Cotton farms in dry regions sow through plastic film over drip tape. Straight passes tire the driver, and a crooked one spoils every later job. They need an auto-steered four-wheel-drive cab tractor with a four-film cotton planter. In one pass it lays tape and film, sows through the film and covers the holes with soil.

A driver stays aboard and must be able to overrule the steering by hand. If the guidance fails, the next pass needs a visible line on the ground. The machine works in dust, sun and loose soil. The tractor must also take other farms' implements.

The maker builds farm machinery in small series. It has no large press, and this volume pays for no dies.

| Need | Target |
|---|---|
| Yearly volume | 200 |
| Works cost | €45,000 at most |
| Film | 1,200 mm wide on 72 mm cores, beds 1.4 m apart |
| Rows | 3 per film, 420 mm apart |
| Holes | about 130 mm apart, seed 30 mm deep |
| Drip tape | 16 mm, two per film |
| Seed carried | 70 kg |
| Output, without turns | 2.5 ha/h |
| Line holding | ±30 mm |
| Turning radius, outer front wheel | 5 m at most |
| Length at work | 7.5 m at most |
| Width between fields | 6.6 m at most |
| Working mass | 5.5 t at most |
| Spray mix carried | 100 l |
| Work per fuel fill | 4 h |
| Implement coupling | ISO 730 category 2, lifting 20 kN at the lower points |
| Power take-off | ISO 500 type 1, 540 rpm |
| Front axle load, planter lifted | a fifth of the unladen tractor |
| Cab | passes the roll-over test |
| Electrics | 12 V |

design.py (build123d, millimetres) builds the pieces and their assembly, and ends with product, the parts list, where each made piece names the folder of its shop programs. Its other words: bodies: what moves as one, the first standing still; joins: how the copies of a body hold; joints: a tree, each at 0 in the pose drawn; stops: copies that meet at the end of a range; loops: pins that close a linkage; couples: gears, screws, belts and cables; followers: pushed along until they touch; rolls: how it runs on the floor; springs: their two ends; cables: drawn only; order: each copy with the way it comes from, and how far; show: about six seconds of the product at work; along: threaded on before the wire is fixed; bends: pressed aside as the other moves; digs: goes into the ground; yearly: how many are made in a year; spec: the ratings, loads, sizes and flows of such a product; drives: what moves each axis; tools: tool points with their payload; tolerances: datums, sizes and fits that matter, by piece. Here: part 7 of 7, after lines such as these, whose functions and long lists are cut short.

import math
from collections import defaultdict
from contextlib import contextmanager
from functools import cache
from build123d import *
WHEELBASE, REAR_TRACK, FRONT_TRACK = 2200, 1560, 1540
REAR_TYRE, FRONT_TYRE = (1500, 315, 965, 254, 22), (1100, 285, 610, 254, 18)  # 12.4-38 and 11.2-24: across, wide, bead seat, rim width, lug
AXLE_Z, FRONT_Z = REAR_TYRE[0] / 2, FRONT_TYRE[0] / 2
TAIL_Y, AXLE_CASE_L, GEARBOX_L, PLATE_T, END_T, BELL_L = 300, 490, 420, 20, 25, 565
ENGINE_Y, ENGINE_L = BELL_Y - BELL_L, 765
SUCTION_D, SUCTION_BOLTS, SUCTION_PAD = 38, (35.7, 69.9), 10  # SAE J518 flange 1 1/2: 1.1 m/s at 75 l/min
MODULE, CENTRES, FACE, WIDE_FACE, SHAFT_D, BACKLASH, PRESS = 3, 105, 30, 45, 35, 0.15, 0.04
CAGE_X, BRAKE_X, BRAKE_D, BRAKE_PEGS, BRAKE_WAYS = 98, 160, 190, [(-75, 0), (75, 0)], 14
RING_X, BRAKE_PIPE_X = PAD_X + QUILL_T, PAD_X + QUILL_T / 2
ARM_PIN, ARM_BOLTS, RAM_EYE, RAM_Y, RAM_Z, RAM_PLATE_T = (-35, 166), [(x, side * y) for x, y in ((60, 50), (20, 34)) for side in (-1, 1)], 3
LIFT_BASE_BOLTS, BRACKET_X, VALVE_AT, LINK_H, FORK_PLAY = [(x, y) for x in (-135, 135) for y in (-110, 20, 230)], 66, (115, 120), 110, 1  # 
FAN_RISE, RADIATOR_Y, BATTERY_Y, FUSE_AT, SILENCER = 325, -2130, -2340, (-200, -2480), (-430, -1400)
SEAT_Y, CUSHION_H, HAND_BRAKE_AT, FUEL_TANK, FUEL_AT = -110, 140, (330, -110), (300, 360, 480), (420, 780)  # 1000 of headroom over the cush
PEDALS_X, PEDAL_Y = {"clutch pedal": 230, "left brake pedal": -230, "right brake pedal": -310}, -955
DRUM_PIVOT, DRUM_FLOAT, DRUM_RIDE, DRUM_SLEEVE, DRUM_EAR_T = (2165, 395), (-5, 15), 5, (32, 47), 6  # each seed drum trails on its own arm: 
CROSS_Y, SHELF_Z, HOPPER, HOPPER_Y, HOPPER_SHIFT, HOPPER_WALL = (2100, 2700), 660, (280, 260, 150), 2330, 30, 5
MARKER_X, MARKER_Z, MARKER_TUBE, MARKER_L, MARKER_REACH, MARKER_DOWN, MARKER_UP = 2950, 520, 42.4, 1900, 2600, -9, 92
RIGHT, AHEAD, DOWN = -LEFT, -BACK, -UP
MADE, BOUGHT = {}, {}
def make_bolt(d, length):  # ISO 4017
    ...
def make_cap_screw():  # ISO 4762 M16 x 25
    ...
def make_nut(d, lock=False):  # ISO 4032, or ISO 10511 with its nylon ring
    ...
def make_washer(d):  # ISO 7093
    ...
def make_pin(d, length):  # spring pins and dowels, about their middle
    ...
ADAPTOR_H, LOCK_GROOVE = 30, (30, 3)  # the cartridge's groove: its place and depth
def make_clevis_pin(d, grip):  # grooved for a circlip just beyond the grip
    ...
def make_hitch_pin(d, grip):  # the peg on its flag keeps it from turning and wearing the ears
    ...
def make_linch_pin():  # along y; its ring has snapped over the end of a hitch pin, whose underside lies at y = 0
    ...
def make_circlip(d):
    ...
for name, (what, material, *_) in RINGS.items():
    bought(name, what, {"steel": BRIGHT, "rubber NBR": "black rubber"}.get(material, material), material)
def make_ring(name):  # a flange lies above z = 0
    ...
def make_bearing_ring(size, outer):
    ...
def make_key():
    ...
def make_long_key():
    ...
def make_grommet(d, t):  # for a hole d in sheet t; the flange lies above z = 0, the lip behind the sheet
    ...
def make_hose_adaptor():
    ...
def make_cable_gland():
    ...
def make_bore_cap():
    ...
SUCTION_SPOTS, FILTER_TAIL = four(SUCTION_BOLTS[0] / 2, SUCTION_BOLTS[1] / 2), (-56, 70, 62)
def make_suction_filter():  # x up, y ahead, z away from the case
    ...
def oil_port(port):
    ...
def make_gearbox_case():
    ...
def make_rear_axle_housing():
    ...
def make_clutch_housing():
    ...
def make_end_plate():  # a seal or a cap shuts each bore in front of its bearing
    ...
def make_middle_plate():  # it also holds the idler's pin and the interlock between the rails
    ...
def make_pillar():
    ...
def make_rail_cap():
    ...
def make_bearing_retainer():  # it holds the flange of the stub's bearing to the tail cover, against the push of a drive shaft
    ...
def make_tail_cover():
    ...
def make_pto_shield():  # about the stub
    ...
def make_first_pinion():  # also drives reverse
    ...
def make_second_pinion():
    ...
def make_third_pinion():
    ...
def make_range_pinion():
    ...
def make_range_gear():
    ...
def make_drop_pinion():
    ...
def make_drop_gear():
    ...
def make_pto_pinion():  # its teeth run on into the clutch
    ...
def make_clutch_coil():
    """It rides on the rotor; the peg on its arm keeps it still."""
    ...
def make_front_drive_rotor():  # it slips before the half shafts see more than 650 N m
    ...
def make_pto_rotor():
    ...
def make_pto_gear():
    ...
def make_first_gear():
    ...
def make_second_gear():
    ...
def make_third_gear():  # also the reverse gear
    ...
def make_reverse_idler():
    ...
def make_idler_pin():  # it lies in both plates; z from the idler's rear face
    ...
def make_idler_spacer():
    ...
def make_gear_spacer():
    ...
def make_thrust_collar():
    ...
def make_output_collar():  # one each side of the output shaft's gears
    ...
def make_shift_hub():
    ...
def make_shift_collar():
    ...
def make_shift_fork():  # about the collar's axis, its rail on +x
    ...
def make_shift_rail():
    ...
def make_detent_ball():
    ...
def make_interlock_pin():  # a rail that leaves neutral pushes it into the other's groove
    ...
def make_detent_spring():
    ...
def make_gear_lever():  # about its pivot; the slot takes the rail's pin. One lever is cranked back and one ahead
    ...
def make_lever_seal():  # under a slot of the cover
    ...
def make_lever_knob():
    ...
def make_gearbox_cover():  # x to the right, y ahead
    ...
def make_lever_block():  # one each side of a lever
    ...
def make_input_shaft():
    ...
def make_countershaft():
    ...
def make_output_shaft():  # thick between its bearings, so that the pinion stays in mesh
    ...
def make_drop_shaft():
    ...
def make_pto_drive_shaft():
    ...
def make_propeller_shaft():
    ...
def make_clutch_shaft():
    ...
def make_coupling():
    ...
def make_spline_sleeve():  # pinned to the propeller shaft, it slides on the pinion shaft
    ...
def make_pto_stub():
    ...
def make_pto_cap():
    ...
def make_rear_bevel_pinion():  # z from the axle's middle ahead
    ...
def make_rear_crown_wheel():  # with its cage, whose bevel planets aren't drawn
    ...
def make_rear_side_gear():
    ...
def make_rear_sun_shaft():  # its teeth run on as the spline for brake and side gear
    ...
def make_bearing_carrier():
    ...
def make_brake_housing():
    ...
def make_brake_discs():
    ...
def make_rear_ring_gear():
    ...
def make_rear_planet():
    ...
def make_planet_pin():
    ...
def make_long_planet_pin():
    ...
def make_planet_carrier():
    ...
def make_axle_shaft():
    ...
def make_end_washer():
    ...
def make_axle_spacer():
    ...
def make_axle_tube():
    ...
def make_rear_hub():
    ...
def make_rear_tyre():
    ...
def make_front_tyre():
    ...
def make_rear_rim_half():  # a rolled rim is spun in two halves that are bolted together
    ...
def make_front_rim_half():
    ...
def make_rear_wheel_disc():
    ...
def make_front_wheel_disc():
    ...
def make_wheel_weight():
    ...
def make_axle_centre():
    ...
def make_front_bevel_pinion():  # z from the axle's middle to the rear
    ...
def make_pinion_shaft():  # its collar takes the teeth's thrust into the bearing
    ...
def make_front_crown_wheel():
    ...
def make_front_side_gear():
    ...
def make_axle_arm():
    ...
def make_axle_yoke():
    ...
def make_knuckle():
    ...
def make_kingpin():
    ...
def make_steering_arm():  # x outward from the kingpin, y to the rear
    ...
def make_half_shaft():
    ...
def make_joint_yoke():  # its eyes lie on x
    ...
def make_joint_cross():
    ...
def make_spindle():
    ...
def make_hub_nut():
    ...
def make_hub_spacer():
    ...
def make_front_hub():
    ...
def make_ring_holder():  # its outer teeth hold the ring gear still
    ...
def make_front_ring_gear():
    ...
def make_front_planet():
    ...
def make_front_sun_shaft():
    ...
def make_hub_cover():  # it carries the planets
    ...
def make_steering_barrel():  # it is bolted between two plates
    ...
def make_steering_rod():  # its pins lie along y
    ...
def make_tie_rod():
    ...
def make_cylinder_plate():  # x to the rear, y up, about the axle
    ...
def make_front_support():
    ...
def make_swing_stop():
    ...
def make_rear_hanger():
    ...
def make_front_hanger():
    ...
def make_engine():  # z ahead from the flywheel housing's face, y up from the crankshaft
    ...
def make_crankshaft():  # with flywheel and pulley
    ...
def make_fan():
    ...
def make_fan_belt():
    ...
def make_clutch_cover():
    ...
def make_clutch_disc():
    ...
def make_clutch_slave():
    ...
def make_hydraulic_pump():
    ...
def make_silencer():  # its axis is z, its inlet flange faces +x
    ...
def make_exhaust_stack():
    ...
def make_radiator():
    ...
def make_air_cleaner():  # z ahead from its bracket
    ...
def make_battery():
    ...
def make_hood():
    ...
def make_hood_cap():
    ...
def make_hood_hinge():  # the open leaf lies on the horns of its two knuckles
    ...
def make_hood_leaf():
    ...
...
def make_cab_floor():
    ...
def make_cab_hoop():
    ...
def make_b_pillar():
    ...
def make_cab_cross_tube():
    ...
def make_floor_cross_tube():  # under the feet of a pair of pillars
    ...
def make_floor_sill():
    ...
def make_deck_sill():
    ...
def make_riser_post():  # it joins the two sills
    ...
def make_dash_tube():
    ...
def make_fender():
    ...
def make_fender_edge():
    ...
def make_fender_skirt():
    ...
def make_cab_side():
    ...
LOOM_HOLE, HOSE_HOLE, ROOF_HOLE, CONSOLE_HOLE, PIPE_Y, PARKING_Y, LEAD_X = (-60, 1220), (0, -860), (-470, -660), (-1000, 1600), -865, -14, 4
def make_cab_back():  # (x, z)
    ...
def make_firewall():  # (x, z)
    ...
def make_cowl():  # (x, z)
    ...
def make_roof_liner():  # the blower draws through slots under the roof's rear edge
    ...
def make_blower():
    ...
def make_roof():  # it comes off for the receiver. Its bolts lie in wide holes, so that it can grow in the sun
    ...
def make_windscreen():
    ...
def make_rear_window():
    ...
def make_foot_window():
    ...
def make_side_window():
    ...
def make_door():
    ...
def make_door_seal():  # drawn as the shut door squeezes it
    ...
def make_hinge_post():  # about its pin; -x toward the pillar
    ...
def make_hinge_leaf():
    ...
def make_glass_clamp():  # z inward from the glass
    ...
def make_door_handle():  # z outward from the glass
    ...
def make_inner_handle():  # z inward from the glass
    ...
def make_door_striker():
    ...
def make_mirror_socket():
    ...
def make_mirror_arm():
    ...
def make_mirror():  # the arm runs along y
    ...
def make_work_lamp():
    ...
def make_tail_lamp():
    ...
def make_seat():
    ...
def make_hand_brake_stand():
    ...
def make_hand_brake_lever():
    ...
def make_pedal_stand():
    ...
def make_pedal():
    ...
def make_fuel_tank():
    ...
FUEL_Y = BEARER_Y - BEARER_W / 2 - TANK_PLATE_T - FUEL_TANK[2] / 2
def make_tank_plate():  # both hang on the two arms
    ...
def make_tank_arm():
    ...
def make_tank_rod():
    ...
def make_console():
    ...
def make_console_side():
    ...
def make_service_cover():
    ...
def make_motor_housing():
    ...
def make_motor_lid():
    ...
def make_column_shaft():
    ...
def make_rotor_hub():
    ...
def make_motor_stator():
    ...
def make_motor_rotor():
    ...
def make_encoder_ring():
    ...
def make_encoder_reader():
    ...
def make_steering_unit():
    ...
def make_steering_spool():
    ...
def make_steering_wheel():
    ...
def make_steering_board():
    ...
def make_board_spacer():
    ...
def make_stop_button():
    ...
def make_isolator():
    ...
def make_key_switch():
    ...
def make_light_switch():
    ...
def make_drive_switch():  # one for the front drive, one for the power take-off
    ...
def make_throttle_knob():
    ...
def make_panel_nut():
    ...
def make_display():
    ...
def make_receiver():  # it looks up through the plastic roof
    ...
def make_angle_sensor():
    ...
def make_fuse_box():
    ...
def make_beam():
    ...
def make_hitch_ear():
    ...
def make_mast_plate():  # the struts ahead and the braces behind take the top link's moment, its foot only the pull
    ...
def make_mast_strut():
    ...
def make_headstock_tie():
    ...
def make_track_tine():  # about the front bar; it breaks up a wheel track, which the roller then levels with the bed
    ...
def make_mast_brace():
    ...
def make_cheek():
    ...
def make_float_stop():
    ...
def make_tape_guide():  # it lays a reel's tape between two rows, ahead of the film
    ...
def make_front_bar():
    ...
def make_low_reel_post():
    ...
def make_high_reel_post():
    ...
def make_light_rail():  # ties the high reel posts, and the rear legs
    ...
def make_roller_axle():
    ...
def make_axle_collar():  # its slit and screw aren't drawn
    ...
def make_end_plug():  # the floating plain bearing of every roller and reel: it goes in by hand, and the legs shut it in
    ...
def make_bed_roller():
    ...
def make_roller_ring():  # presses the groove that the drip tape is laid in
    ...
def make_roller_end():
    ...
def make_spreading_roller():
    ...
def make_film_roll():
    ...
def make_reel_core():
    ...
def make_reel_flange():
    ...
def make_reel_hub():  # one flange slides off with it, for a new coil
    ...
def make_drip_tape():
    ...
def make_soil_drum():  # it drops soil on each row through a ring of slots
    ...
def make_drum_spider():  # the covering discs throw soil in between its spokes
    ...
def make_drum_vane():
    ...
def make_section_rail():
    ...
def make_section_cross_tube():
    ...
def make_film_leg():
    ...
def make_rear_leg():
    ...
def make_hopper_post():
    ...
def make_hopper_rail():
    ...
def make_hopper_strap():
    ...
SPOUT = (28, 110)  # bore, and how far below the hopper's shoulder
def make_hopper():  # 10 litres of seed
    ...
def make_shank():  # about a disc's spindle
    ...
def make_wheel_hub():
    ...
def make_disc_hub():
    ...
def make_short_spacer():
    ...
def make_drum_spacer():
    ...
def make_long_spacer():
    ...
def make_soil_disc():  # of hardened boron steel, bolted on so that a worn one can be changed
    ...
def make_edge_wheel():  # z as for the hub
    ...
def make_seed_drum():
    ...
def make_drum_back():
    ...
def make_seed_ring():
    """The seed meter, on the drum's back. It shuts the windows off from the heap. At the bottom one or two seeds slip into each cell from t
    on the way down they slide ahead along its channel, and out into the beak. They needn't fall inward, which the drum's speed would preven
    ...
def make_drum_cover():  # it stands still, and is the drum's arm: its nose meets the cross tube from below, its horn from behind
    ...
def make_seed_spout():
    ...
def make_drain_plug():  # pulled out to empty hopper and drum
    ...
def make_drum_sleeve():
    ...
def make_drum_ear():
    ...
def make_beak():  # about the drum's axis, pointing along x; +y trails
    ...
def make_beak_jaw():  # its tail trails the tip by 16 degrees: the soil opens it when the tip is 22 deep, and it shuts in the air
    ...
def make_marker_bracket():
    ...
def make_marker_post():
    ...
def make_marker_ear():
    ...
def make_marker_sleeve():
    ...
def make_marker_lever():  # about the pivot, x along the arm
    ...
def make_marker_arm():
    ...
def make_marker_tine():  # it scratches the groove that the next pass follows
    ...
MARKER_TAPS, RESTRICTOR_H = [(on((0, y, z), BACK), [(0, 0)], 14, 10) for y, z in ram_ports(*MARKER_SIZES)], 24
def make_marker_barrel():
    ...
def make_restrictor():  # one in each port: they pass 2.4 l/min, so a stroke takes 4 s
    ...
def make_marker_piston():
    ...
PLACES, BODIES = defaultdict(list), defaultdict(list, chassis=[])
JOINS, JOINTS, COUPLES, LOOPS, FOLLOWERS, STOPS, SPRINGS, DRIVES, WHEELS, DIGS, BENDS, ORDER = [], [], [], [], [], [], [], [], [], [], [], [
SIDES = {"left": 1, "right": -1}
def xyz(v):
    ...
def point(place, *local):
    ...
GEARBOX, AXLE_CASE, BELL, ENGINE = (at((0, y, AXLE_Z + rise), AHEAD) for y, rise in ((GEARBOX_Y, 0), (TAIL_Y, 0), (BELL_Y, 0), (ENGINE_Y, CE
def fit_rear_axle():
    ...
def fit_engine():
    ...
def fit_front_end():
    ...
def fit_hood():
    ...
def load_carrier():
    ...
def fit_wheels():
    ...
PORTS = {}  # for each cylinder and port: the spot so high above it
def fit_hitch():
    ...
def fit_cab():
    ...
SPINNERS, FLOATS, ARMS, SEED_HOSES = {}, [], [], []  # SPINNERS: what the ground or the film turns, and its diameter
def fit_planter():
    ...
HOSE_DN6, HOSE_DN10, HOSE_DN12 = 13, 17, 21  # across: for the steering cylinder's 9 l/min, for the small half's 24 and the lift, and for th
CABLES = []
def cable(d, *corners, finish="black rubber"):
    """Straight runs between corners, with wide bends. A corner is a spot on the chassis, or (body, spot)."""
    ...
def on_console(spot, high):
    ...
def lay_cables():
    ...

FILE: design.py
def lay_hoses():
    def steering_port(s, dy, deep):
        x, y = 22 * s, HOSE_HOLE[1] + dy
        return [on_console((43 * s, 0), -deep), on_console((130 * s, 0), -deep), (x, y, 1250), (x, y, 1045)]

    pump, valve, cooler = (262, -1722), (TAIL_Y + PLATE_T + 45, AXLE_Z + VALVE_AT[1]), lambda x: [(x, -1900, 915), (x, RADIATOR_Y + 50, 915)]
    suction, back = point(GEARBOX * oil_port("suction").location, *FILTER_TAIL), point(GEARBOX * oil_port("return").location, 0, 0, ADAPTOR_H)
    for s in SIDES.values():
        port = (150 * s, RAM_Y - WHEELBASE + 37.5, FRONT_Z + RAM_Z)
        cable(HOSE_DN6, *steering_port(s, -20, 65), (215 * s, -880, 1045), (215 * s, -880, 700), (215 * s, -1620, 700), ("front axle", (190 * s, -1660, port[2])), ("front axle", (port[0], -1860, port[2])), ("front axle", port))
    cable(HOSE_DN10, *steering_port(1, 20, 30), (232, -840, 1045), (232, -900, 940), (232, -1600, 940), (pump[0], -1660, 915), (*pump, 915))
    cable(HOSE_DN10, *steering_port(-1, 20, 30), (-262, -840, 1045), (-262, -840, 780), (-262, -1780, 780), *cooler(-195))
    cable(HOSE_DN10, *cooler(-222)[::-1], (-280, -1760, 755), (-280, -700, 755), (-290, -560, back[2]), (-290, *back[1:]), back)
    cable(SUCTION_D + 10, suction, (suction[0], -1760, suction[2]), (suction[0], -1760, 850))
    cable(HOSE_DN12, (pump[0] - 8, -1730, 935), (pump[0] - 8, -1660, 978), (250, -1500, 978), (250, -900, 978), (260, 160, 980), (260, *valve), (VALVE_AT[0] + 45, *valve))
    coupler = lambda dx, dz: [(VALVE_AT[0] + dx, valve[0] + run, valve[1] + dz) for run in (49, 150 - dz)]
    cable(HOSE_DN10, *coupler(-22, 34), (110, 480, 1090), (110, -90, 1090), (110, -90, 1240), PORTS["lift"][0](80), PORTS["lift"][0](0))
    for (side, s), dz in zip(SIDES.items(), (0, -34)):
        for k, port in enumerate(PORTS[f"{side} marker"]):
            x, z = s * (60 + 18 * k), 690 - 18 * k
            cable(11, *coupler(44 * k - 22, dz), (x + 90, 600, 1290), ("top link", (x, 850, 1300)), ("planter", (x, 1340, 1280)), ("planter", (x, 1340, z)), ("planter", (s * 300, 1385, z)),
                  ("planter", (s * (2480 + 60 * k), 1385, z)), ("planter", (s * (2580 + 110 * k), 1385, 930)), port(150), port(RESTRICTOR_H))
    pedal = lambda x: [(x, PEDAL_Y + 12, 1135), (x, PIPE_Y, 1135), (x, PIPE_Y, 1062)]
    brake = lambda s, y: [(s * BRAKE_PIPE_X, y, z) for z in (975, AXLE_Z + BRAKE_D / 2)]
    clutch, left, right = (pedal(x) for x in PEDALS_X.values())
    cable(7, *clutch, (285, PIPE_Y, 1000), (285, PIPE_Y, AXLE_Z + CENTRES), *((x, -1040, AXLE_Z + CENTRES) for x in (235, 172, 42)))
    cable(7, *left, (-230, -680, 1062), (BRAKE_PIPE_X, -680, 1062), (BRAKE_PIPE_X, -200, 1020), (BRAKE_PIPE_X, -BRAKE_WAYS, 1020), *brake(1, -BRAKE_WAYS))
    cable(7, *right, (-310, -200, 1020), (-BRAKE_PIPE_X, -BRAKE_WAYS, 1020), *brake(-1, -BRAKE_WAYS))
    for s in SIDES.values():  # the parking cables
        x = HAND_BRAKE_AT[0] + 5 * s
        cable(7, (x, HAND_BRAKE_AT[1] + 12, 1340), (x, PARKING_Y, 1340), (x, PARKING_Y, 1255 - 15 * s), (s * BRAKE_PIPE_X, BRAKE_WAYS, 1255 - 15 * s), *brake(s, BRAKE_WAYS))
    cable(10, *((380, FUEL_Y + 60, z) for z in (FUEL_AT[1] - FUEL_TANK[1] / 2 + 20, 990, 1080)), (215, -1330, 1080), (215, -1420, 1080))
    cable(32, (170, RADIATOR_Y + 50, 1432), (170, -1780, 1432), (170, -1780, 1285))
    cable(32, (-125, RADIATOR_Y + 50, 915), (-125, ENGINE_Y - 700, 915))
    cable(45, (-100, -2330, 1377), (-100, -2300, 1545), (-190, SILENCER[1], 1545), (-190, SILENCER[1], 1350))
    for frame, arm, x, spout in SEED_HOSES:
        top = (x + HOPPER_SHIFT, HOPPER_Y, SHELF_Z - SPOUT[1])
        spots = [(frame, top, DOWN), (frame, (x + 85, HOPPER_Y + 40, 440), Vector(0.5, 0.4, -0.75)), (arm, (spout[0] + 36, spout[1], spout[2] + 95), DOWN), (arm, spout, RIGHT + DOWN)]
        CABLES.append({"d": SPOUT[0], "finish": "#d9d9d2 plastic", "through": [[body, list(spot), xyz(way.normalized())] for body, spot, way in spots]})


fit_rear_axle()
fit_engine()
fit_front_end()
fit_hood()
load_carrier()
fit_hitch()
fit_cab()
fit_wheels()
fit_planter()
lay_cables()
lay_hoses()

if __name__ == "__main__":
    assembly = Compound(children=[
        *[place * make_rear_axle_housing() for place in PLACES["Rear axle housing"]],  # Rear axle housing
        *[place * make_rear_side_gear() for place in PLACES["Rear side gear"]],  # Rear side gear
        *[place * make_rear_crown_wheel() for place in PLACES["Rear crown wheel"]],  # Rear crown wheel
        *[place * make_rear_bevel_pinion() for place in PLACES["Rear bevel pinion"]],  # Rear bevel pinion
        *[place * make_bearing_ring("30214", False) for place in PLACES["Bearing 30214 inner"]],  # Bearing 30214 inner
        *[place * make_bearing_ring("30214", True) for place in PLACES["Bearing 30214 outer"]],  # Bearing 30214 outer
        *[place * make_bearing_carrier() for place in PLACES["Bearing carrier"]],  # Bearing carrier
        *[place * make_ring("Rear shim") for place in PLACES["Rear shim"]],  # Rear shim
        *[place * make_brake_housing() for place in PLACES["Brake housing"]],  # Brake housing
        *[place * make_brake_discs() for place in PLACES["Brake discs"]],  # Brake discs
        *[place * make_rear_sun_shaft() for place in PLACES["Rear sun shaft"]],  # Rear sun shaft
        *[place * make_rear_ring_gear() for place in PLACES["Rear ring gear"]],  # Rear ring gear
        *[place * make_axle_tube() for place in PLACES["Axle tube"]],  # Axle tube
        *[place * make_axle_shaft() for place in PLACES["Axle shaft"]],  # Axle shaft
        *[place * make_bearing_ring("30216", False) for place in PLACES["Bearing 30216 inner"]],  # Bearing 30216 inner
        *[place * make_bearing_ring("30216", True) for place in PLACES["Bearing 30216 outer"]],  # Bearing 30216 outer
        *[place * make_axle_spacer() for place in PLACES["Axle spacer"]],  # Axle spacer
        *[place * make_ring("Axle seal") for place in PLACES["Axle seal"]],  # Axle seal
        *[place * make_rear_hub() for place in PLACES["Rear hub"]],  # Rear hub
        *[place * make_planet_carrier() for place in PLACES["Planet carrier"]],  # Planet carrier
        *[place * make_end_washer() for place in PLACES["End washer"]],  # End washer
        *[place * make_bolt(16, 35) for place in PLACES["Bolt M16x35"]],  # Bolt M16x35
        *[place * make_long_planet_pin() for place in PLACES["Long planet pin"]],  # Long planet pin
        *[place * make_rear_planet() for place in PLACES["Rear planet"]],  # Rear planet
        *[place * make_ring("Needle cup") for place in PLACES["Needle cup"]],  # Needle cup
        *[place * make_bolt(12, 110) for place in PLACES["Bolt M12x110"]],  # Bolt M12x110
        *[place * make_gearbox_case() for place in PLACES["Gearbox case"]],  # Gearbox case
        *[place * make_input_shaft() for place in PLACES["Input shaft"]],  # Input shaft
        *[place * make_key() for place in PLACES["Key"]],  # Key
        *[place * make_first_pinion() for place in PLACES["First pinion"]],  # First pinion
        *[place * make_second_pinion() for place in PLACES["Second pinion"]],  # Second pinion
        *[place * make_bearing_ring("NUP207", False) for place in PLACES["Bearing NUP207 inner"]],  # Bearing NUP207 inner
        *[place * make_bearing_ring("NUP207", True) for place in PLACES["Bearing NUP207 outer"]],  # Bearing NUP207 outer
        *[place * make_countershaft() for place in PLACES["Countershaft"]],  # Countershaft
        *[place * make_long_key() for place in PLACES["Long key"]],  # Long key
        *[place * make_range_pinion() for place in PLACES["Range pinion"]],  # Range pinion
        *[place * make_thrust_collar() for place in PLACES["Thrust collar"]],  # Thrust collar
        *[place * make_first_gear() for place in PLACES["First gear"]],  # First gear
        *[place * make_ring("Gear bush") for place in PLACES["Gear bush"]],  # Gear bush
        *[place * make_shift_hub() for place in PLACES["Shift hub"]],  # Shift hub
        *[place * make_shift_collar() for place in PLACES["Shift collar"]],  # Shift collar
        *[place * make_pin(12, 50) for place in PLACES["Dowel 12x50"]],  # Dowel 12x50
        *[place * make_second_gear() for place in PLACES["Second gear"]],  # Second gear
        *[place * make_middle_plate() for place in PLACES["Middle plate"]],  # Middle plate
        *[place * make_pillar() for place in PLACES["Pillar"]],  # Pillar
        *[place * make_bolt(12, 40) for place in PLACES["Bolt M12x40"]],  # Bolt M12x40
        *[place * make_third_pinion() for place in PLACES["Third pinion"]],  # Third pinion
        *[place * make_third_gear() for place in PLACES["Third gear"]],  # Third gear
        *[place * make_bearing_ring("6207", False) for place in PLACES["Bearing 6207 inner"]],  # Bearing 6207 inner
        *[place * make_bearing_ring("6207", True) for place in PLACES["Bearing 6207 outer"]],  # Bearing 6207 outer
        *[place * make_output_shaft() for place in PLACES["Output shaft"]],  # Output shaft
        *[place * make_output_collar() for place in PLACES["Output collar"]],  # Output collar
        *[place * make_range_gear() for place in PLACES["Range gear"]],  # Range gear
        *[place * make_gear_spacer() for place in PLACES["Gear spacer"]],  # Gear spacer
        *[place * make_drop_pinion() for place in PLACES["Drop pinion"]],  # Drop pinion
        *[place * make_drop_shaft() for place in PLACES["Drop shaft"]],  # Drop shaft
        *[place * make_front_drive_rotor() for place in PLACES["Front drive rotor"]],  # Front drive rotor
        *[place * make_clutch_coil() for place in PLACES["Clutch coil"]],  # Clutch coil
        *[place * make_drop_gear() for place in PLACES["Drop gear"]],  # Drop gear
        *[place * make_shift_fork() for place in PLACES["Shift fork"]],  # Shift fork
        *[place * make_shift_rail() for place in PLACES["Shift rail"]],  # Shift rail
        *[place * make_pin(8, 28) for place in PLACES["Dowel 8x28"]],  # Dowel 8x28
        *[place * make_interlock_pin() for place in PLACES["Interlock pin"]],  # Interlock pin
        *[place * make_idler_pin() for place in PLACES["Idler pin"]],  # Idler pin
        *[place * make_reverse_idler() for place in PLACES["Reverse idler"]],  # Reverse idler
        *[place * make_ring("Idler needles") for place in PLACES["Idler needles"]],  # Idler needles
        *[place * make_idler_spacer() for place in PLACES["Idler spacer"]],  # Idler spacer
        *[place * make_end_plate() for place in PLACES["End plate"]],  # End plate
        *[place * make_bolt(12, 45) for place in PLACES["Bolt M12x45"]],  # Bolt M12x45
        *[place * make_ring("Shaft seal") for place in PLACES["Shaft seal"]],  # Shaft seal
        *[place * make_bore_cap() for place in PLACES["Bore cap"]],  # Bore cap
        *[place * make_rail_cap() for place in PLACES["Rail cap"]],  # Rail cap
        *[place * make_detent_ball() for place in PLACES["Detent ball"]],  # Detent ball
        *[place * make_detent_spring() for place in PLACES["Detent spring"]],  # Detent spring
        *[place * make_bolt(12, 25) for place in PLACES["Bolt M12x25"]],  # Bolt M12x25
        *[place * make_bearing_ring("NUP310", False) for place in PLACES["Bearing NUP310 inner"]],  # Bearing NUP310 inner
        *[place * make_bearing_ring("NUP310", True) for place in PLACES["Bearing NUP310 outer"]],  # Bearing NUP310 outer
        *[place * make_hose_adaptor() for place in PLACES["Hose adaptor"]],  # Hose adaptor
        *[place * make_cable_gland() for place in PLACES["Cable gland"]],  # Cable gland
        *[place * make_pin(12, 30) for place in PLACES["Dowel 12x30"]],  # Dowel 12x30
        *[place * make_gearbox_cover() for place in PLACES["Gearbox cover"]],  # Gearbox cover
        *[place * make_lever_block() for place in PLACES["Lever block"]],  # Lever block
        *[place * make_lever_seal() for place in PLACES["Lever seal"]],  # Lever seal
        *[place * make_bolt(8, 20) for place in PLACES["Bolt M8x20"]],  # Bolt M8x20
        *[place * make_gear_lever() for place in PLACES["Gear lever"]],  # Gear lever
        *[place * make_coupling() for place in PLACES["Coupling"]],  # Coupling
        *[place * make_pin(12, 50) for place in PLACES["Spring pin 12x50"]],  # Spring pin 12x50
        *[place * make_pto_drive_shaft() for place in PLACES["PTO drive shaft"]],  # PTO drive shaft
        *[place * make_clutch_shaft() for place in PLACES["Clutch shaft"]],  # Clutch shaft
        *[place * make_clutch_housing() for place in PLACES["Clutch housing"]],  # Clutch housing
        *[place * make_bolt(12, 65) for place in PLACES["Bolt M12x65"]],  # Bolt M12x65
        *[place * make_clutch_slave() for place in PLACES["Clutch slave"]],  # Clutch slave
        *[place * make_suction_filter() for place in PLACES["Suction filter"]],  # Suction filter
        *[place * make_bolt(12, 35) for place in PLACES["Bolt M12x35"]],  # Bolt M12x35
        *[place * make_pto_rotor() for place in PLACES["PTO rotor"]],  # PTO rotor
        *[place * make_pto_pinion() for place in PLACES["PTO pinion"]],  # PTO pinion
        *[place * make_tail_cover() for place in PLACES["Tail cover"]],  # Tail cover
        *[place * make_link_ear() for place in PLACES["Link ear"]],  # Link ear
        *[place * make_sway_block() for place in PLACES["Sway block"]],  # Sway block
        *[place * make_link_cheek() for place in PLACES["Link cheek"]],  # Link cheek
        *[place * make_anchor_ear() for place in PLACES["Anchor ear"]],  # Anchor ear
        *[place * make_pto_shield() for place in PLACES["PTO shield"]],  # PTO shield
        *[place * make_pto_stub() for place in PLACES["PTO stub"]],  # PTO stub
        *[place * make_bearing_ring("cartridge", False) for place in PLACES["Bearing cartridge inner"]],  # Bearing cartridge inner
        *[place * make_bearing_ring("cartridge", True) for place in PLACES["Bearing cartridge outer"]],  # Bearing cartridge outer
        *[place * make_bearing_retainer() for place in PLACES["Bearing retainer"]],  # Bearing retainer
        *[place * make_pto_gear() for place in PLACES["PTO gear"]],  # PTO gear
        *[place * make_pto_cap() for place in PLACES["PTO cap"]],  # PTO cap
        *[place * make_cap_screw() for place in PLACES["Cap screw"]],  # Cap screw
        *[place * make_engine() for place in PLACES["Engine"]],  # Engine
        *[place * make_crankshaft() for place in PLACES["Crankshaft"]],  # Crankshaft
        *[place * make_fan() for place in PLACES["Fan"]],  # Fan
        *[place * make_fan_belt() for place in PLACES["Fan belt"]],  # Fan belt
        *[place * make_clutch_cover() for place in PLACES["Clutch cover"]],  # Clutch cover
        *[place * make_clutch_disc() for place in PLACES["Clutch disc"]],  # Clutch disc
        *[place * make_hydraulic_pump() for place in PLACES["Hydraulic pump"]],  # Hydraulic pump
        *[place * make_bolt(10, 35) for place in PLACES["Bolt M10x35"]],  # Bolt M10x35
        *[place * make_propeller_shaft() for place in PLACES["Propeller shaft"]],  # Propeller shaft
        *[place * make_spline_sleeve() for place in PLACES["Spline sleeve"]],  # Spline sleeve
        *[place * make_axle_centre() for place in PLACES["Axle centre"]],  # Axle centre
        *[place * make_front_side_gear() for place in PLACES["Front side gear"]],  # Front side gear
        *[place * make_front_crown_wheel() for place in PLACES["Front crown wheel"]],  # Front crown wheel
        *[place * make_front_bevel_pinion() for place in PLACES["Front bevel pinion"]],  # Front bevel pinion
        *[place * make_bearing_ring("30210", False) for place in PLACES["Bearing 30210 inner"]],  # Bearing 30210 inner
        *[place * make_bearing_ring("30210", True) for place in PLACES["Bearing 30210 outer"]],  # Bearing 30210 outer
        *[place * make_pinion_shaft() for place in PLACES["Pinion shaft"]],  # Pinion shaft
        *[place * make_circlip(35) for place in PLACES["Circlip 35"]],  # Circlip 35
        *[place * make_axle_arm() for place in PLACES["Axle arm"]],  # Axle arm
        *[place * make_ring("Front shim") for place in PLACES["Front shim"]],  # Front shim
        *[place * make_half_shaft() for place in PLACES["Half shaft"]],  # Half shaft
        *[place * make_bearing_ring("6306", False) for place in PLACES["Bearing 6306 inner"]],  # Bearing 6306 inner
        *[place * make_bearing_ring("6306", True) for place in PLACES["Bearing 6306 outer"]],  # Bearing 6306 outer
        *[place * make_axle_yoke() for place in PLACES["Axle yoke"]],  # Axle yoke
        *[place * make_ring("Kingpin bush") for place in PLACES["Kingpin bush"]],  # Kingpin bush
        *[place * make_joint_yoke() for place in PLACES["Joint yoke"]],  # Joint yoke
        *[place * make_joint_cross() for place in PLACES["Joint cross"]],  # Joint cross
        *[place * make_pin(10, 50) for place in PLACES["Spring pin 10x50"]],  # Spring pin 10x50
        *[place * make_knuckle() for place in PLACES["Knuckle"]],  # Knuckle
        *[place * make_spindle() for place in PLACES["Spindle"]],  # Spindle
        *[place * make_ring("Spindle bush") for place in PLACES["Spindle bush"]],  # Spindle bush
        *[place * make_kingpin() for place in PLACES["Kingpin"]],  # Kingpin
        *[place * make_steering_arm() for place in PLACES["Steering arm"]],  # Steering arm
        *[place * make_angle_sensor() for place in PLACES["Angle sensor"]],  # Angle sensor
        *[place * make_front_hub() for place in PLACES["Front hub"]],  # Front hub
        *[place * make_bearing_ring("30212", False) for place in PLACES["Bearing 30212 inner"]],  # Bearing 30212 inner
        *[place * make_bearing_ring("30212", True) for place in PLACES["Bearing 30212 outer"]],  # Bearing 30212 outer
        *[place * make_ring("Hub seal") for place in PLACES["Hub seal"]],  # Hub seal
        *[place * make_hub_spacer() for place in PLACES["Hub spacer"]],  # Hub spacer
        *[place * make_ring_holder() for place in PLACES["Ring holder"]],  # Ring holder
        *[place * make_hub_nut() for place in PLACES["Hub nut"]],  # Hub nut
        *[place * make_front_ring_gear() for place in PLACES["Front ring gear"]],  # Front ring gear
        *[place * make_front_sun_shaft() for place in PLACES["Front sun shaft"]],  # Front sun shaft
        *[place * make_hub_cover() for place in PLACES["Hub cover"]],  # Hub cover
        *[place * make_planet_pin() for place in PLACES["Planet pin"]],  # Planet pin
        *[place * make_front_planet() for place in PLACES["Front planet"]],  # Front planet
        *[place * make_bolt(8, 30) for place in PLACES["Bolt M8x30"]],  # Bolt M8x30
        *[place * make_steering_barrel() for place in PLACES["Steering barrel"]],  # Steering barrel
        *[place * make_steering_rod() for place in PLACES["Steering rod"]],  # Steering rod
        *[place * make_cylinder_plate() for place in PLACES["Cylinder plate"]],  # Cylinder plate
        *[place * make_tie_rod() for place in PLACES["Tie rod"]],  # Tie rod
        *[place * make_clevis_pin(20, 38) for place in PLACES["Clevis pin 20x38"]],  # Clevis pin 20x38
        *[place * make_circlip(20) for place in PLACES["Circlip 20"]],  # Circlip 20
        *[place * make_clevis_pin(20, 34) for place in PLACES["Clevis pin 20x34"]],  # Clevis pin 20x34
        *[place * make_front_support() for place in PLACES["Front support"]],  # Front support
        *[place * make_swing_stop() for place in PLACES["Swing stop"]],  # Swing stop
        *[place * make_bolt(16, 130) for place in PLACES["Bolt M16x130"]],  # Bolt M16x130
        *[place * make_rear_hanger() for place in PLACES["Rear hanger"]],  # Rear hanger
        *[place * make_ring("Pivot bush") for place in PLACES["Pivot bush"]],  # Pivot bush
        *[place * make_front_hanger() for place in PLACES["Front hanger"]],  # Front hanger
        *[place * make_carrier_rail() for place in PLACES["Carrier rail"]],  # Carrier rail
        *[place * make_low_bar() for place in PLACES["Low bar"]],  # Low bar
        *[place * make_carrier_post() for place in PLACES["Carrier post"]],  # Carrier post
        *[place * make_top_bar() for place in PLACES["Top bar"]],  # Top bar
        *[place * make_weight_ear() for place in PLACES["Weight ear"]],  # Weight ear
        *[place * make_tank_saddle() for place in PLACES["Tank saddle"]],  # Tank saddle
        *[place * make_bolt(16, 50) for place in PLACES["Bolt M16x50"]],  # Bolt M16x50
        *[place * make_bolt(16, 85) for place in PLACES["Bolt M16x85"]],  # Bolt M16x85
        *[place * make_deck_plate() for place in PLACES["Deck plate"]],  # Deck plate
        *[place * make_radiator() for place in PLACES["Radiator"]],  # Radiator
        *[place * make_bolt(10, 20) for place in PLACES["Bolt M10x20"]],  # Bolt M10x20
        *[place * make_battery() for place in PLACES["Battery"]],  # Battery
        *[place * make_fuse_box() for place in PLACES["Fuse box"]],  # Fuse box
        *[place * make_air_cleaner() for place in PLACES["Air cleaner"]],  # Air cleaner
        *[place * make_hood_frame() for place in PLACES["Hood frame"]],  # Hood frame
        *[place * make_grille() for place in PLACES["Grille"]],  # Grille
        *[place * make_bolt(6, 16) for place in PLACES["Bolt M6x16"]],  # Bolt M6x16
        *[place * make_headlamp() for place in PLACES["Headlamp"]],  # Headlamp
        *[place * make_bolt(8, 12) for place in PLACES["Bolt M8x12"]],  # Bolt M8x12
        *[place * make_side_panel() for place in PLACES["Side panel"]],  # Side panel
        *[place * make_hood() for place in PLACES["Hood"]],  # Hood
        *[place * make_hood_cap() for place in PLACES["Hood cap"]],  # Hood cap
        *[place * make_hood_hinge() for place in PLACES["Hood hinge"]],  # Hood hinge
        *[place * make_hood_leaf() for place in PLACES["Hood leaf"]],  # Hood leaf
        *[place * make_washer(6) for place in PLACES["Washer M6"]],  # Washer M6
        *[place * make_nut(6, lock=True) for place in PLACES["Lock nut M6"]],  # Lock nut M6
        *[place * make_hood_catch() for place in PLACES["Hood catch"]],  # Hood catch
        *[place * make_hood_striker() for place in PLACES["Hood striker"]],  # Hood striker
        *[place * make_silencer() for place in PLACES["Silencer"]],  # Silencer
        *[place * make_exhaust_stack() for place in PLACES["Exhaust stack"]],  # Exhaust stack
        *[place * make_spray_tank() for place in PLACES["Spray tank"]],  # Spray tank
        *[place * make_filler_cap() for place in PLACES["Filler cap"]],  # Filler cap
        *[place * make_tank_strap() for place in PLACES["Tank strap"]],  # Tank strap
        *[place * make_nut(12, lock=True) for place in PLACES["Lock nut M12"]],  # Lock nut M12
        *[place * make_front_weight() for place in PLACES["Front weight"]],  # Front weight
        *[place * make_weight_rod() for place in PLACES["Weight rod"]],  # Weight rod
        *[place * make_nut(16, lock=True) for place in PLACES["Lock nut M16"]],  # Lock nut M16
        *[place * make_lift_base() for place in PLACES["Lift base"]],  # Lift base
        *[place * make_lift_bracket() for place in PLACES["Lift bracket"]],  # Lift bracket
        *[place * make_rear_bearer() for place in PLACES["Rear bearer"]],  # Rear bearer
        *[place * make_lift_barrel() for place in PLACES["Lift barrel"]],  # Lift barrel
        *[place * make_lift_piston() for place in PLACES["Lift piston"]],  # Lift piston
        *[place * make_lift_crank() for place in PLACES["Lift crank"]],  # Lift crank
        *[place * make_rockshaft() for place in PLACES["Rockshaft"]],  # Rockshaft
        *[place * make_clevis_pin(35, 172) for place in PLACES["Clevis pin 35x172"]],  # Clevis pin 35x172
        *[place * make_clevis_pin(35, 52) for place in PLACES["Clevis pin 35x52"]],  # Clevis pin 35x52
        *[place * make_rockshaft_bush() for place in PLACES["Rockshaft bush"]],  # Rockshaft bush
        *[place * make_rockshaft_spacer() for place in PLACES["Rockshaft spacer"]],  # Rockshaft spacer
        *[place * make_lift_arm() for place in PLACES["Lift arm"]],  # Lift arm
        *[place * make_lower_link() for place in PLACES["Lower link"]],  # Lower link
        *[place * make_link_socket() for place in PLACES["Link socket"]],  # Link socket
        *[place * make_link_ball() for place in PLACES["Link ball"]],  # Link ball
        *[place * make_hitch_pin(28, 76) for place in PLACES["Hitch pin 28x76"]],  # Hitch pin 28x76
        *[place * make_linch_pin() for place in PLACES["Linch pin"]],  # Linch pin
        *[place * make_lift_rod() for place in PLACES["Lift rod"]],  # Lift rod
        *[place * make_clevis_pin(25, 41.6) for place in PLACES["Clevis pin 25x41.6"]],  # Clevis pin 25x41.6
        *[place * make_circlip(25) for place in PLACES["Circlip 25"]],  # Circlip 25
        *[place * make_top_link() for place in PLACES["Top link"]],  # Top link
        *[place * make_hitch_pin(25.4, 92) for place in PLACES["Hitch pin 25.4x92"]],  # Hitch pin 25.4x92
        *[place * make_valve_block() for place in PLACES["Valve block"]],  # Valve block
        *[place * make_front_bearer() for place in PLACES["Front bearer"]],  # Front bearer
        *[place * make_step() for place in PLACES["Step"]],  # Step
        *[place * make_tank_plate() for place in PLACES["Tank plate"]],  # Tank plate
        *[place * make_tank_arm() for place in PLACES["Tank arm"]],  # Tank arm
        *[place * make_fuel_tank() for place in PLACES["Fuel tank"]],  # Fuel tank
        *[place * make_tank_rod() for place in PLACES["Tank rod"]],  # Tank rod
        *[place * make_cab_mount() for place in PLACES["Cab mount"]],  # Cab mount
        *[place * make_mount_sleeve() for place in PLACES["Mount sleeve"]],  # Mount sleeve
        *[place * make_cab_floor() for place in PLACES["Cab floor"]],  # Cab floor
        *[place * make_cab_hoop() for place in PLACES["Cab hoop"]],  # Cab hoop
        *[place * make_dash_tube() for place in PLACES["Dash tube"]],  # Dash tube
        *[place * make_cab_cross_tube() for place in PLACES["Cab cross tube"]],  # Cab cross tube
        *[place * make_floor_cross_tube() for place in PLACES["Floor cross tube"]],  # Floor cross tube
        *[place * make_cab_back() for place in PLACES["Cab back"]],  # Cab back
        *[place * make_firewall() for place in PLACES["Firewall"]],  # Firewall
        *[place * make_cowl() for place in PLACES["Cowl"]],  # Cowl
        *[place * make_floor_sill() for place in PLACES["Floor sill"]],  # Floor sill
        *[place * make_deck_sill() for place in PLACES["Deck sill"]],  # Deck sill
        *[place * make_riser_post() for place in PLACES["Riser post"]],  # Riser post
        *[place * make_b_pillar() for place in PLACES["B pillar"]],  # B pillar
        *[place * make_cab_side() for place in PLACES["Cab side"]],  # Cab side
        *[place * make_fender() for place in PLACES["Fender"]],  # Fender
        *[place * make_fender_edge() for place in PLACES["Fender edge"]],  # Fender edge
        *[place * make_fender_skirt() for place in PLACES["Fender skirt"]],  # Fender skirt
        *[place * make_grommet(70, 3) for place in PLACES["Grommet 70x3"]],  # Grommet 70x3
        *[place * make_grommet(110, 4) for place in PLACES["Grommet 110x4"]],  # Grommet 110x4
        *[place * make_seat() for place in PLACES["Seat"]],  # Seat
        *[place * make_board_spacer() for place in PLACES["Board spacer"]],  # Board spacer
        *[place * make_steering_board() for place in PLACES["Steering board"]],  # Steering board
        *[place * make_bolt(4, 25) for place in PLACES["Bolt M4x25"]],  # Bolt M4x25
        *[place * make_nut(4, lock=True) for place in PLACES["Lock nut M4"]],  # Lock nut M4
        *[place * make_hand_brake_stand() for place in PLACES["Hand brake stand"]],  # Hand brake stand
        *[place * make_hand_brake_lever() for place in PLACES["Hand brake lever"]],  # Hand brake lever
        *[place * make_nut(8, lock=True) for place in PLACES["Lock nut M8"]],  # Lock nut M8
        *[place * make_pedal_stand() for place in PLACES["Pedal stand"]],  # Pedal stand
        *[place * make_pedal() for place in PLACES["Pedal"]],  # Pedal
        *[place * make_console() for place in PLACES["Console"]],  # Console
        *[place * make_steering_unit() for place in PLACES["Steering unit"]],  # Steering unit
        *[place * make_steering_spool() for place in PLACES["Steering spool"]],  # Steering spool
        *[place * make_motor_housing() for place in PLACES["Motor housing"]],  # Motor housing
        *[place * make_column_shaft() for place in PLACES["Column shaft"]],  # Column shaft
        *[place * make_bearing_ring("6006", False) for place in PLACES["Bearing 6006 inner"]],  # Bearing 6006 inner
        *[place * make_bearing_ring("6006", True) for place in PLACES["Bearing 6006 outer"]],  # Bearing 6006 outer
        *[place * make_encoder_ring() for place in PLACES["Encoder ring"]],  # Encoder ring
        *[place * make_encoder_reader() for place in PLACES["Encoder reader"]],  # Encoder reader
        *[place * make_rotor_hub() for place in PLACES["Rotor hub"]],  # Rotor hub
        *[place * make_motor_stator() for place in PLACES["Motor stator"]],  # Motor stator
        *[place * make_motor_rotor() for place in PLACES["Motor rotor"]],  # Motor rotor
        *[place * make_motor_lid() for place in PLACES["Motor lid"]],  # Motor lid
        *[place * make_grommet(32, 3) for place in PLACES["Grommet 32x3"]],  # Grommet 32x3
        *[place * make_stop_button() for place in PLACES["Stop button"]],  # Stop button
        *[place * make_panel_nut() for place in PLACES["Panel nut"]],  # Panel nut
        *[place * make_isolator() for place in PLACES["Isolator"]],  # Isolator
        *[place * make_key_switch() for place in PLACES["Key switch"]],  # Key switch
        *[place * make_light_switch() for place in PLACES["Light switch"]],  # Light switch
        *[place * make_throttle_knob() for place in PLACES["Throttle knob"]],  # Throttle knob
        *[place * make_drive_switch() for place in PLACES["Drive switch"]],  # Drive switch
        *[place * make_display() for place in PLACES["Display"]],  # Display
        *[place * make_steering_wheel() for place in PLACES["Steering wheel"]],  # Steering wheel
        *[place * make_console_side() for place in PLACES["Console side"]],  # Console side
        *[place * make_nut(6) for place in PLACES["Nut M6"]],  # Nut M6
        *[place * make_grommet(40, 2) for place in PLACES["Grommet 40x2"]],  # Grommet 40x2
        *[place * make_service_cover() for place in PLACES["Service cover"]],  # Service cover
        *[place * make_rebound_washer() for place in PLACES["Rebound washer"]],  # Rebound washer
        *[place * make_bolt(16, 200) for place in PLACES["Bolt M16x200"]],  # Bolt M16x200
        *[place * make_lever_knob() for place in PLACES["Lever knob"]],  # Lever knob
        *[place * make_tail_lamp() for place in PLACES["Tail lamp"]],  # Tail lamp
        *[place * make_windscreen() for place in PLACES["Windscreen"]],  # Windscreen
        *[place * make_rear_window() for place in PLACES["Rear window"]],  # Rear window
        *[place * make_foot_window() for place in PLACES["Foot window"]],  # Foot window
        *[place * make_side_window() for place in PLACES["Side window"]],  # Side window
        *[place * make_hinge_post() for place in PLACES["Hinge post"]],  # Hinge post
        *[place * make_hinge_leaf() for place in PLACES["Hinge leaf"]],  # Hinge leaf
        *[place * make_door_handle() for place in PLACES["Door handle"]],  # Door handle
        *[place * make_door_striker() for place in PLACES["Door striker"]],  # Door striker
        *[place * make_door() for place in PLACES["Door"]],  # Door
        *[place * make_door_seal() for place in PLACES["Door seal"]],  # Door seal
        *[place * make_glass_clamp() for place in PLACES["Glass clamp"]],  # Glass clamp
        *[place * make_inner_handle() for place in PLACES["Inner handle"]],  # Inner handle
        *[place * make_roof_liner() for place in PLACES["Roof liner"]],  # Roof liner
        *[place * make_grommet(30, 1.5) for place in PLACES["Grommet 30x1.5"]],  # Grommet 30x1.5
        *[place * make_receiver() for place in PLACES["Receiver"]],  # Receiver
        *[place * make_blower() for place in PLACES["Blower"]],  # Blower
        *[place * make_work_lamp() for place in PLACES["Work lamp"]],  # Work lamp
        *[place * make_mirror_socket() for place in PLACES["Mirror socket"]],  # Mirror socket
        *[place * make_mirror_arm() for place in PLACES["Mirror arm"]],  # Mirror arm
        *[place * make_mirror() for place in PLACES["Mirror"]],  # Mirror

        *[place * make_roof() for place in PLACES["Roof"]],  # Roof
        *[place * make_rear_rim_half() for place in PLACES["Rear rim half"]],  # Rear rim half
        *[place * make_rear_tyre() for place in PLACES["Rear tyre"]],  # Rear tyre
        *[place * make_rear_wheel_disc() for place in PLACES["Rear wheel disc"]],  # Rear wheel disc
        *[place * make_wheel_weight() for place in PLACES["Wheel weight"]],  # Wheel weight
        *[place * make_bolt(20, 35) for place in PLACES["Bolt M20x35"]],  # Bolt M20x35
        *[place * make_front_rim_half() for place in PLACES["Front rim half"]],  # Front rim half
        *[place * make_front_tyre() for place in PLACES["Front tyre"]],  # Front tyre
        *[place * make_front_wheel_disc() for place in PLACES["Front wheel disc"]],  # Front wheel disc
        *[place * make_beam() for place in PLACES["Beam"]],  # Beam
        *[place * make_mast_plate() for place in PLACES["Mast plate"]],  # Mast plate
        *[place * make_hitch_ear() for place in PLACES["Hitch ear"]],  # Hitch ear
        *[place * make_cheek() for place in PLACES["Cheek"]],  # Cheek
        *[place * make_front_bar() for place in PLACES["Front bar"]],  # Front bar
        *[place * make_float_stop() for place in PLACES["Float stop"]],  # Float stop
        *[place * make_tape_guide() for place in PLACES["Tape guide"]],  # Tape guide
        *[place * make_bed_roller() for place in PLACES["Bed roller"]],  # Bed roller
        *[place * make_roller_ring() for place in PLACES["Roller ring"]],  # Roller ring
        *[place * make_roller_end() for place in PLACES["Roller end"]],  # Roller end
        *[place * make_end_plug() for place in PLACES["End plug"]],  # End plug
        *[place * make_roller_axle() for place in PLACES["Roller axle"]],  # Roller axle
        *[place * make_axle_collar() for place in PLACES["Axle collar"]],  # Axle collar
        *[place * make_track_tine() for place in PLACES["Track tine"]],  # Track tine
        *[place * make_headstock_tie() for place in PLACES["Headstock tie"]],  # Headstock tie
        *[place * make_mast_strut() for place in PLACES["Mast strut"]],  # Mast strut
        *[place * make_mast_brace() for place in PLACES["Mast brace"]],  # Mast brace
        *[place * make_section_rail() for place in PLACES["Section rail"]],  # Section rail
        *[place * make_section_cross_tube() for place in PLACES["Section cross tube"]],  # Section cross tube
        *[place * make_film_leg() for place in PLACES["Film leg"]],  # Film leg
        *[place * make_rear_leg() for place in PLACES["Rear leg"]],  # Rear leg
        *[place * make_hopper_post() for place in PLACES["Hopper post"]],  # Hopper post
        *[place * make_light_rail() for place in PLACES["Light rail"]],  # Light rail
        *[place * make_hopper_rail() for place in PLACES["Hopper rail"]],  # Hopper rail
        *[place * make_drum_ear() for place in PLACES["Drum ear"]],  # Drum ear
        *[place * make_film_roll() for place in PLACES["Film roll"]],  # Film roll
        *[place * make_spreading_roller() for place in PLACES["Spreading roller"]],  # Spreading roller
        *[place * make_soil_drum() for place in PLACES["Soil drum"]],  # Soil drum
        *[place * make_drum_vane() for place in PLACES["Drum vane"]],  # Drum vane
        *[place * make_drum_spider() for place in PLACES["Drum spider"]],  # Drum spider
        *[place * make_hopper() for place in PLACES["Hopper"]],  # Hopper
        *[place * make_hopper_strap() for place in PLACES["Hopper strap"]],  # Hopper strap
        *[place * make_bolt(6, 40) for place in PLACES["Bolt M6x40"]],  # Bolt M6x40
        *[place * make_disc_hub() for place in PLACES["Disc hub"]],  # Disc hub
        *[place * make_soil_disc() for place in PLACES["Soil disc"]],  # Soil disc
        *[place * make_bearing_ring("3204", False) for place in PLACES["Bearing 3204 inner"]],  # Bearing 3204 inner
        *[place * make_bearing_ring("3204", True) for place in PLACES["Bearing 3204 outer"]],  # Bearing 3204 outer
        *[place * make_long_spacer() for place in PLACES["Long spacer"]],  # Long spacer
        *[place * make_shank() for place in PLACES["Shank"]],  # Shank
        *[place * make_bolt(20, 180) for place in PLACES["Bolt M20x180"]],  # Bolt M20x180
        *[place * make_nut(20, lock=True) for place in PLACES["Lock nut M20"]],  # Lock nut M20
        *[place * make_edge_wheel() for place in PLACES["Edge wheel"]],  # Edge wheel
        *[place * make_short_spacer() for place in PLACES["Short spacer"]],  # Short spacer
        *[place * make_bolt(20, 80) for place in PLACES["Bolt M20x80"]],  # Bolt M20x80
        *[place * make_seed_drum() for place in PLACES["Seed drum"]],  # Seed drum
        *[place * make_drum_back() for place in PLACES["Drum back"]],  # Drum back
        *[place * make_wheel_hub() for place in PLACES["Wheel hub"]],  # Wheel hub
        *[place * make_beak() for place in PLACES["Beak"]],  # Beak
        *[place * make_beak_jaw() for place in PLACES["Beak jaw"]],  # Beak jaw
        *[place * make_seed_ring() for place in PLACES["Seed ring"]],  # Seed ring
        *[place * make_drum_spacer() for place in PLACES["Drum spacer"]],  # Drum spacer
        *[place * make_drum_cover() for place in PLACES["Drum cover"]],  # Drum cover
        *[place * make_drum_sleeve() for place in PLACES["Drum sleeve"]],  # Drum sleeve
        *[place * make_seed_spout() for place in PLACES["Seed spout"]],  # Seed spout
        *[place * make_drain_plug() for place in PLACES["Drain plug"]],  # Drain plug
        *[place * make_clevis_pin(20, 61) for place in PLACES["Clevis pin 20x61"]],  # Clevis pin 20x61
        *[place * make_low_reel_post() for place in PLACES["Low reel post"]],  # Low reel post
        *[place * make_reel_core() for place in PLACES["Reel core"]],  # Reel core
        *[place * make_reel_flange() for place in PLACES["Reel flange"]],  # Reel flange
        *[place * make_drip_tape() for place in PLACES["Drip tape"]],  # Drip tape
        *[place * make_reel_hub() for place in PLACES["Reel hub"]],  # Reel hub
        *[place * make_high_reel_post() for place in PLACES["High reel post"]],  # High reel post
        *[place * make_marker_bracket() for place in PLACES["Marker bracket"]],  # Marker bracket
        *[place * make_marker_post() for place in PLACES["Marker post"]],  # Marker post
        *[place * make_marker_ear() for place in PLACES["Marker ear"]],  # Marker ear
        *[place * make_marker_sleeve() for place in PLACES["Marker sleeve"]],  # Marker sleeve
        *[place * make_marker_lever() for place in PLACES["Marker lever"]],  # Marker lever
        *[place * make_marker_arm() for place in PLACES["Marker arm"]],  # Marker arm
        *[place * make_marker_tine() for place in PLACES["Marker tine"]],  # Marker tine
        *[place * make_clevis_pin(25, 120) for place in PLACES["Clevis pin 25x120"]],  # Clevis pin 25x120
        *[place * make_marker_barrel() for place in PLACES["Marker barrel"]],  # Marker barrel
        *[place * make_marker_piston() for place in PLACES["Marker piston"]],  # Marker piston
        *[place * make_clevis_pin(20, 58.4) for place in PLACES["Clevis pin 20x58.4"]],  # Clevis pin 20x58.4
        *[place * make_restrictor() for place in PLACES["Restrictor"]],  # Restrictor
        *[place * make_hitch_pin(25.4, 72) for place in PLACES["Hitch pin 25.4x72"]],  # Hitch pin 25.4x72
    ])


def sowing(wheel):
    return {"left rear wheel": wheel, **{body: round(wheel * REAR_TYRE[0] / d) for body, d in SPINNERS.items() if d}}


SHOW = [({arm: DRUM_RIDE for arm in ARMS}, 0.3, False),
        (sowing(100), 2.3, True),
        ({"hitch": 45, "right marker": MARKER_UP - MARKER_DOWN, **{body: -5 for body in FLOATS + ARMS}}, 1.5, False),
        ({"steering": 80, "steering wheel": -620}, 1.2, False),
        ({"steering": 0, "steering wheel": 0, "hitch": 0, "left marker": MARKER_DOWN - MARKER_UP, **{frame: 0 for frame in FLOATS}, **{arm: DRUM_RIDE for arm in ARMS}}, 1.5, False)]

# The engine gives 270 N m at 2200 rpm and 340 at most; first gear, range, bevel and planets reduce 117 to 1, with a tenth lost.
# All four wheels share that torque, and on soil they slip at about 21000 N m; it is listed at the one wheel that the others are geared to
DRIVES.append({"joint": "left rear wheel", "by": ["Engine-1", "Crankshaft-1"], "rated": 28000, "peak": 34000, "speed": 112})

product = {
    "name": "Auto-steered tractor with film planter",
    "yearly": 200,
    "pieces": {name: BOUGHT.get(name) or {"folder": name.lower().replace(" ", "_"), "material": MADE[name][0], "finish": MADE[name][1]} for name in PLACES},
    "bodies": dict(BODIES), "joins": JOINS, "joints": JOINTS, "stops": STOPS, "loops": LOOPS, "couples": COUPLES, "followers": FOLLOWERS, "springs": SPRINGS, "bends": BENDS,
    "drives": DRIVES, "cables": CABLES, "digs": DIGS, "order": ORDER[0],
    "rolls": {"along": [0, -1, 0], "wheels": WHEELS, "driven_by": "left rear wheel"},
    "tolerances": {"together": [["Knuckle", "Steering arm"]]},  # their dowel holes are reamed in line with the arm bolted on, and they stay a pair
    "tools": [{"on": "Beam-1", "at": [0, HOPPER_Y, SHELF_Z], "payload_kg": 70}],  # twelve hoppers of cotton seed
    "show": [{"move": {"front axle": 0, **move}, "seconds": seconds, "steady": steady} for move, seconds, steady in SHOW],
    "spec": {"grams": 4900000, "volts": 12}}
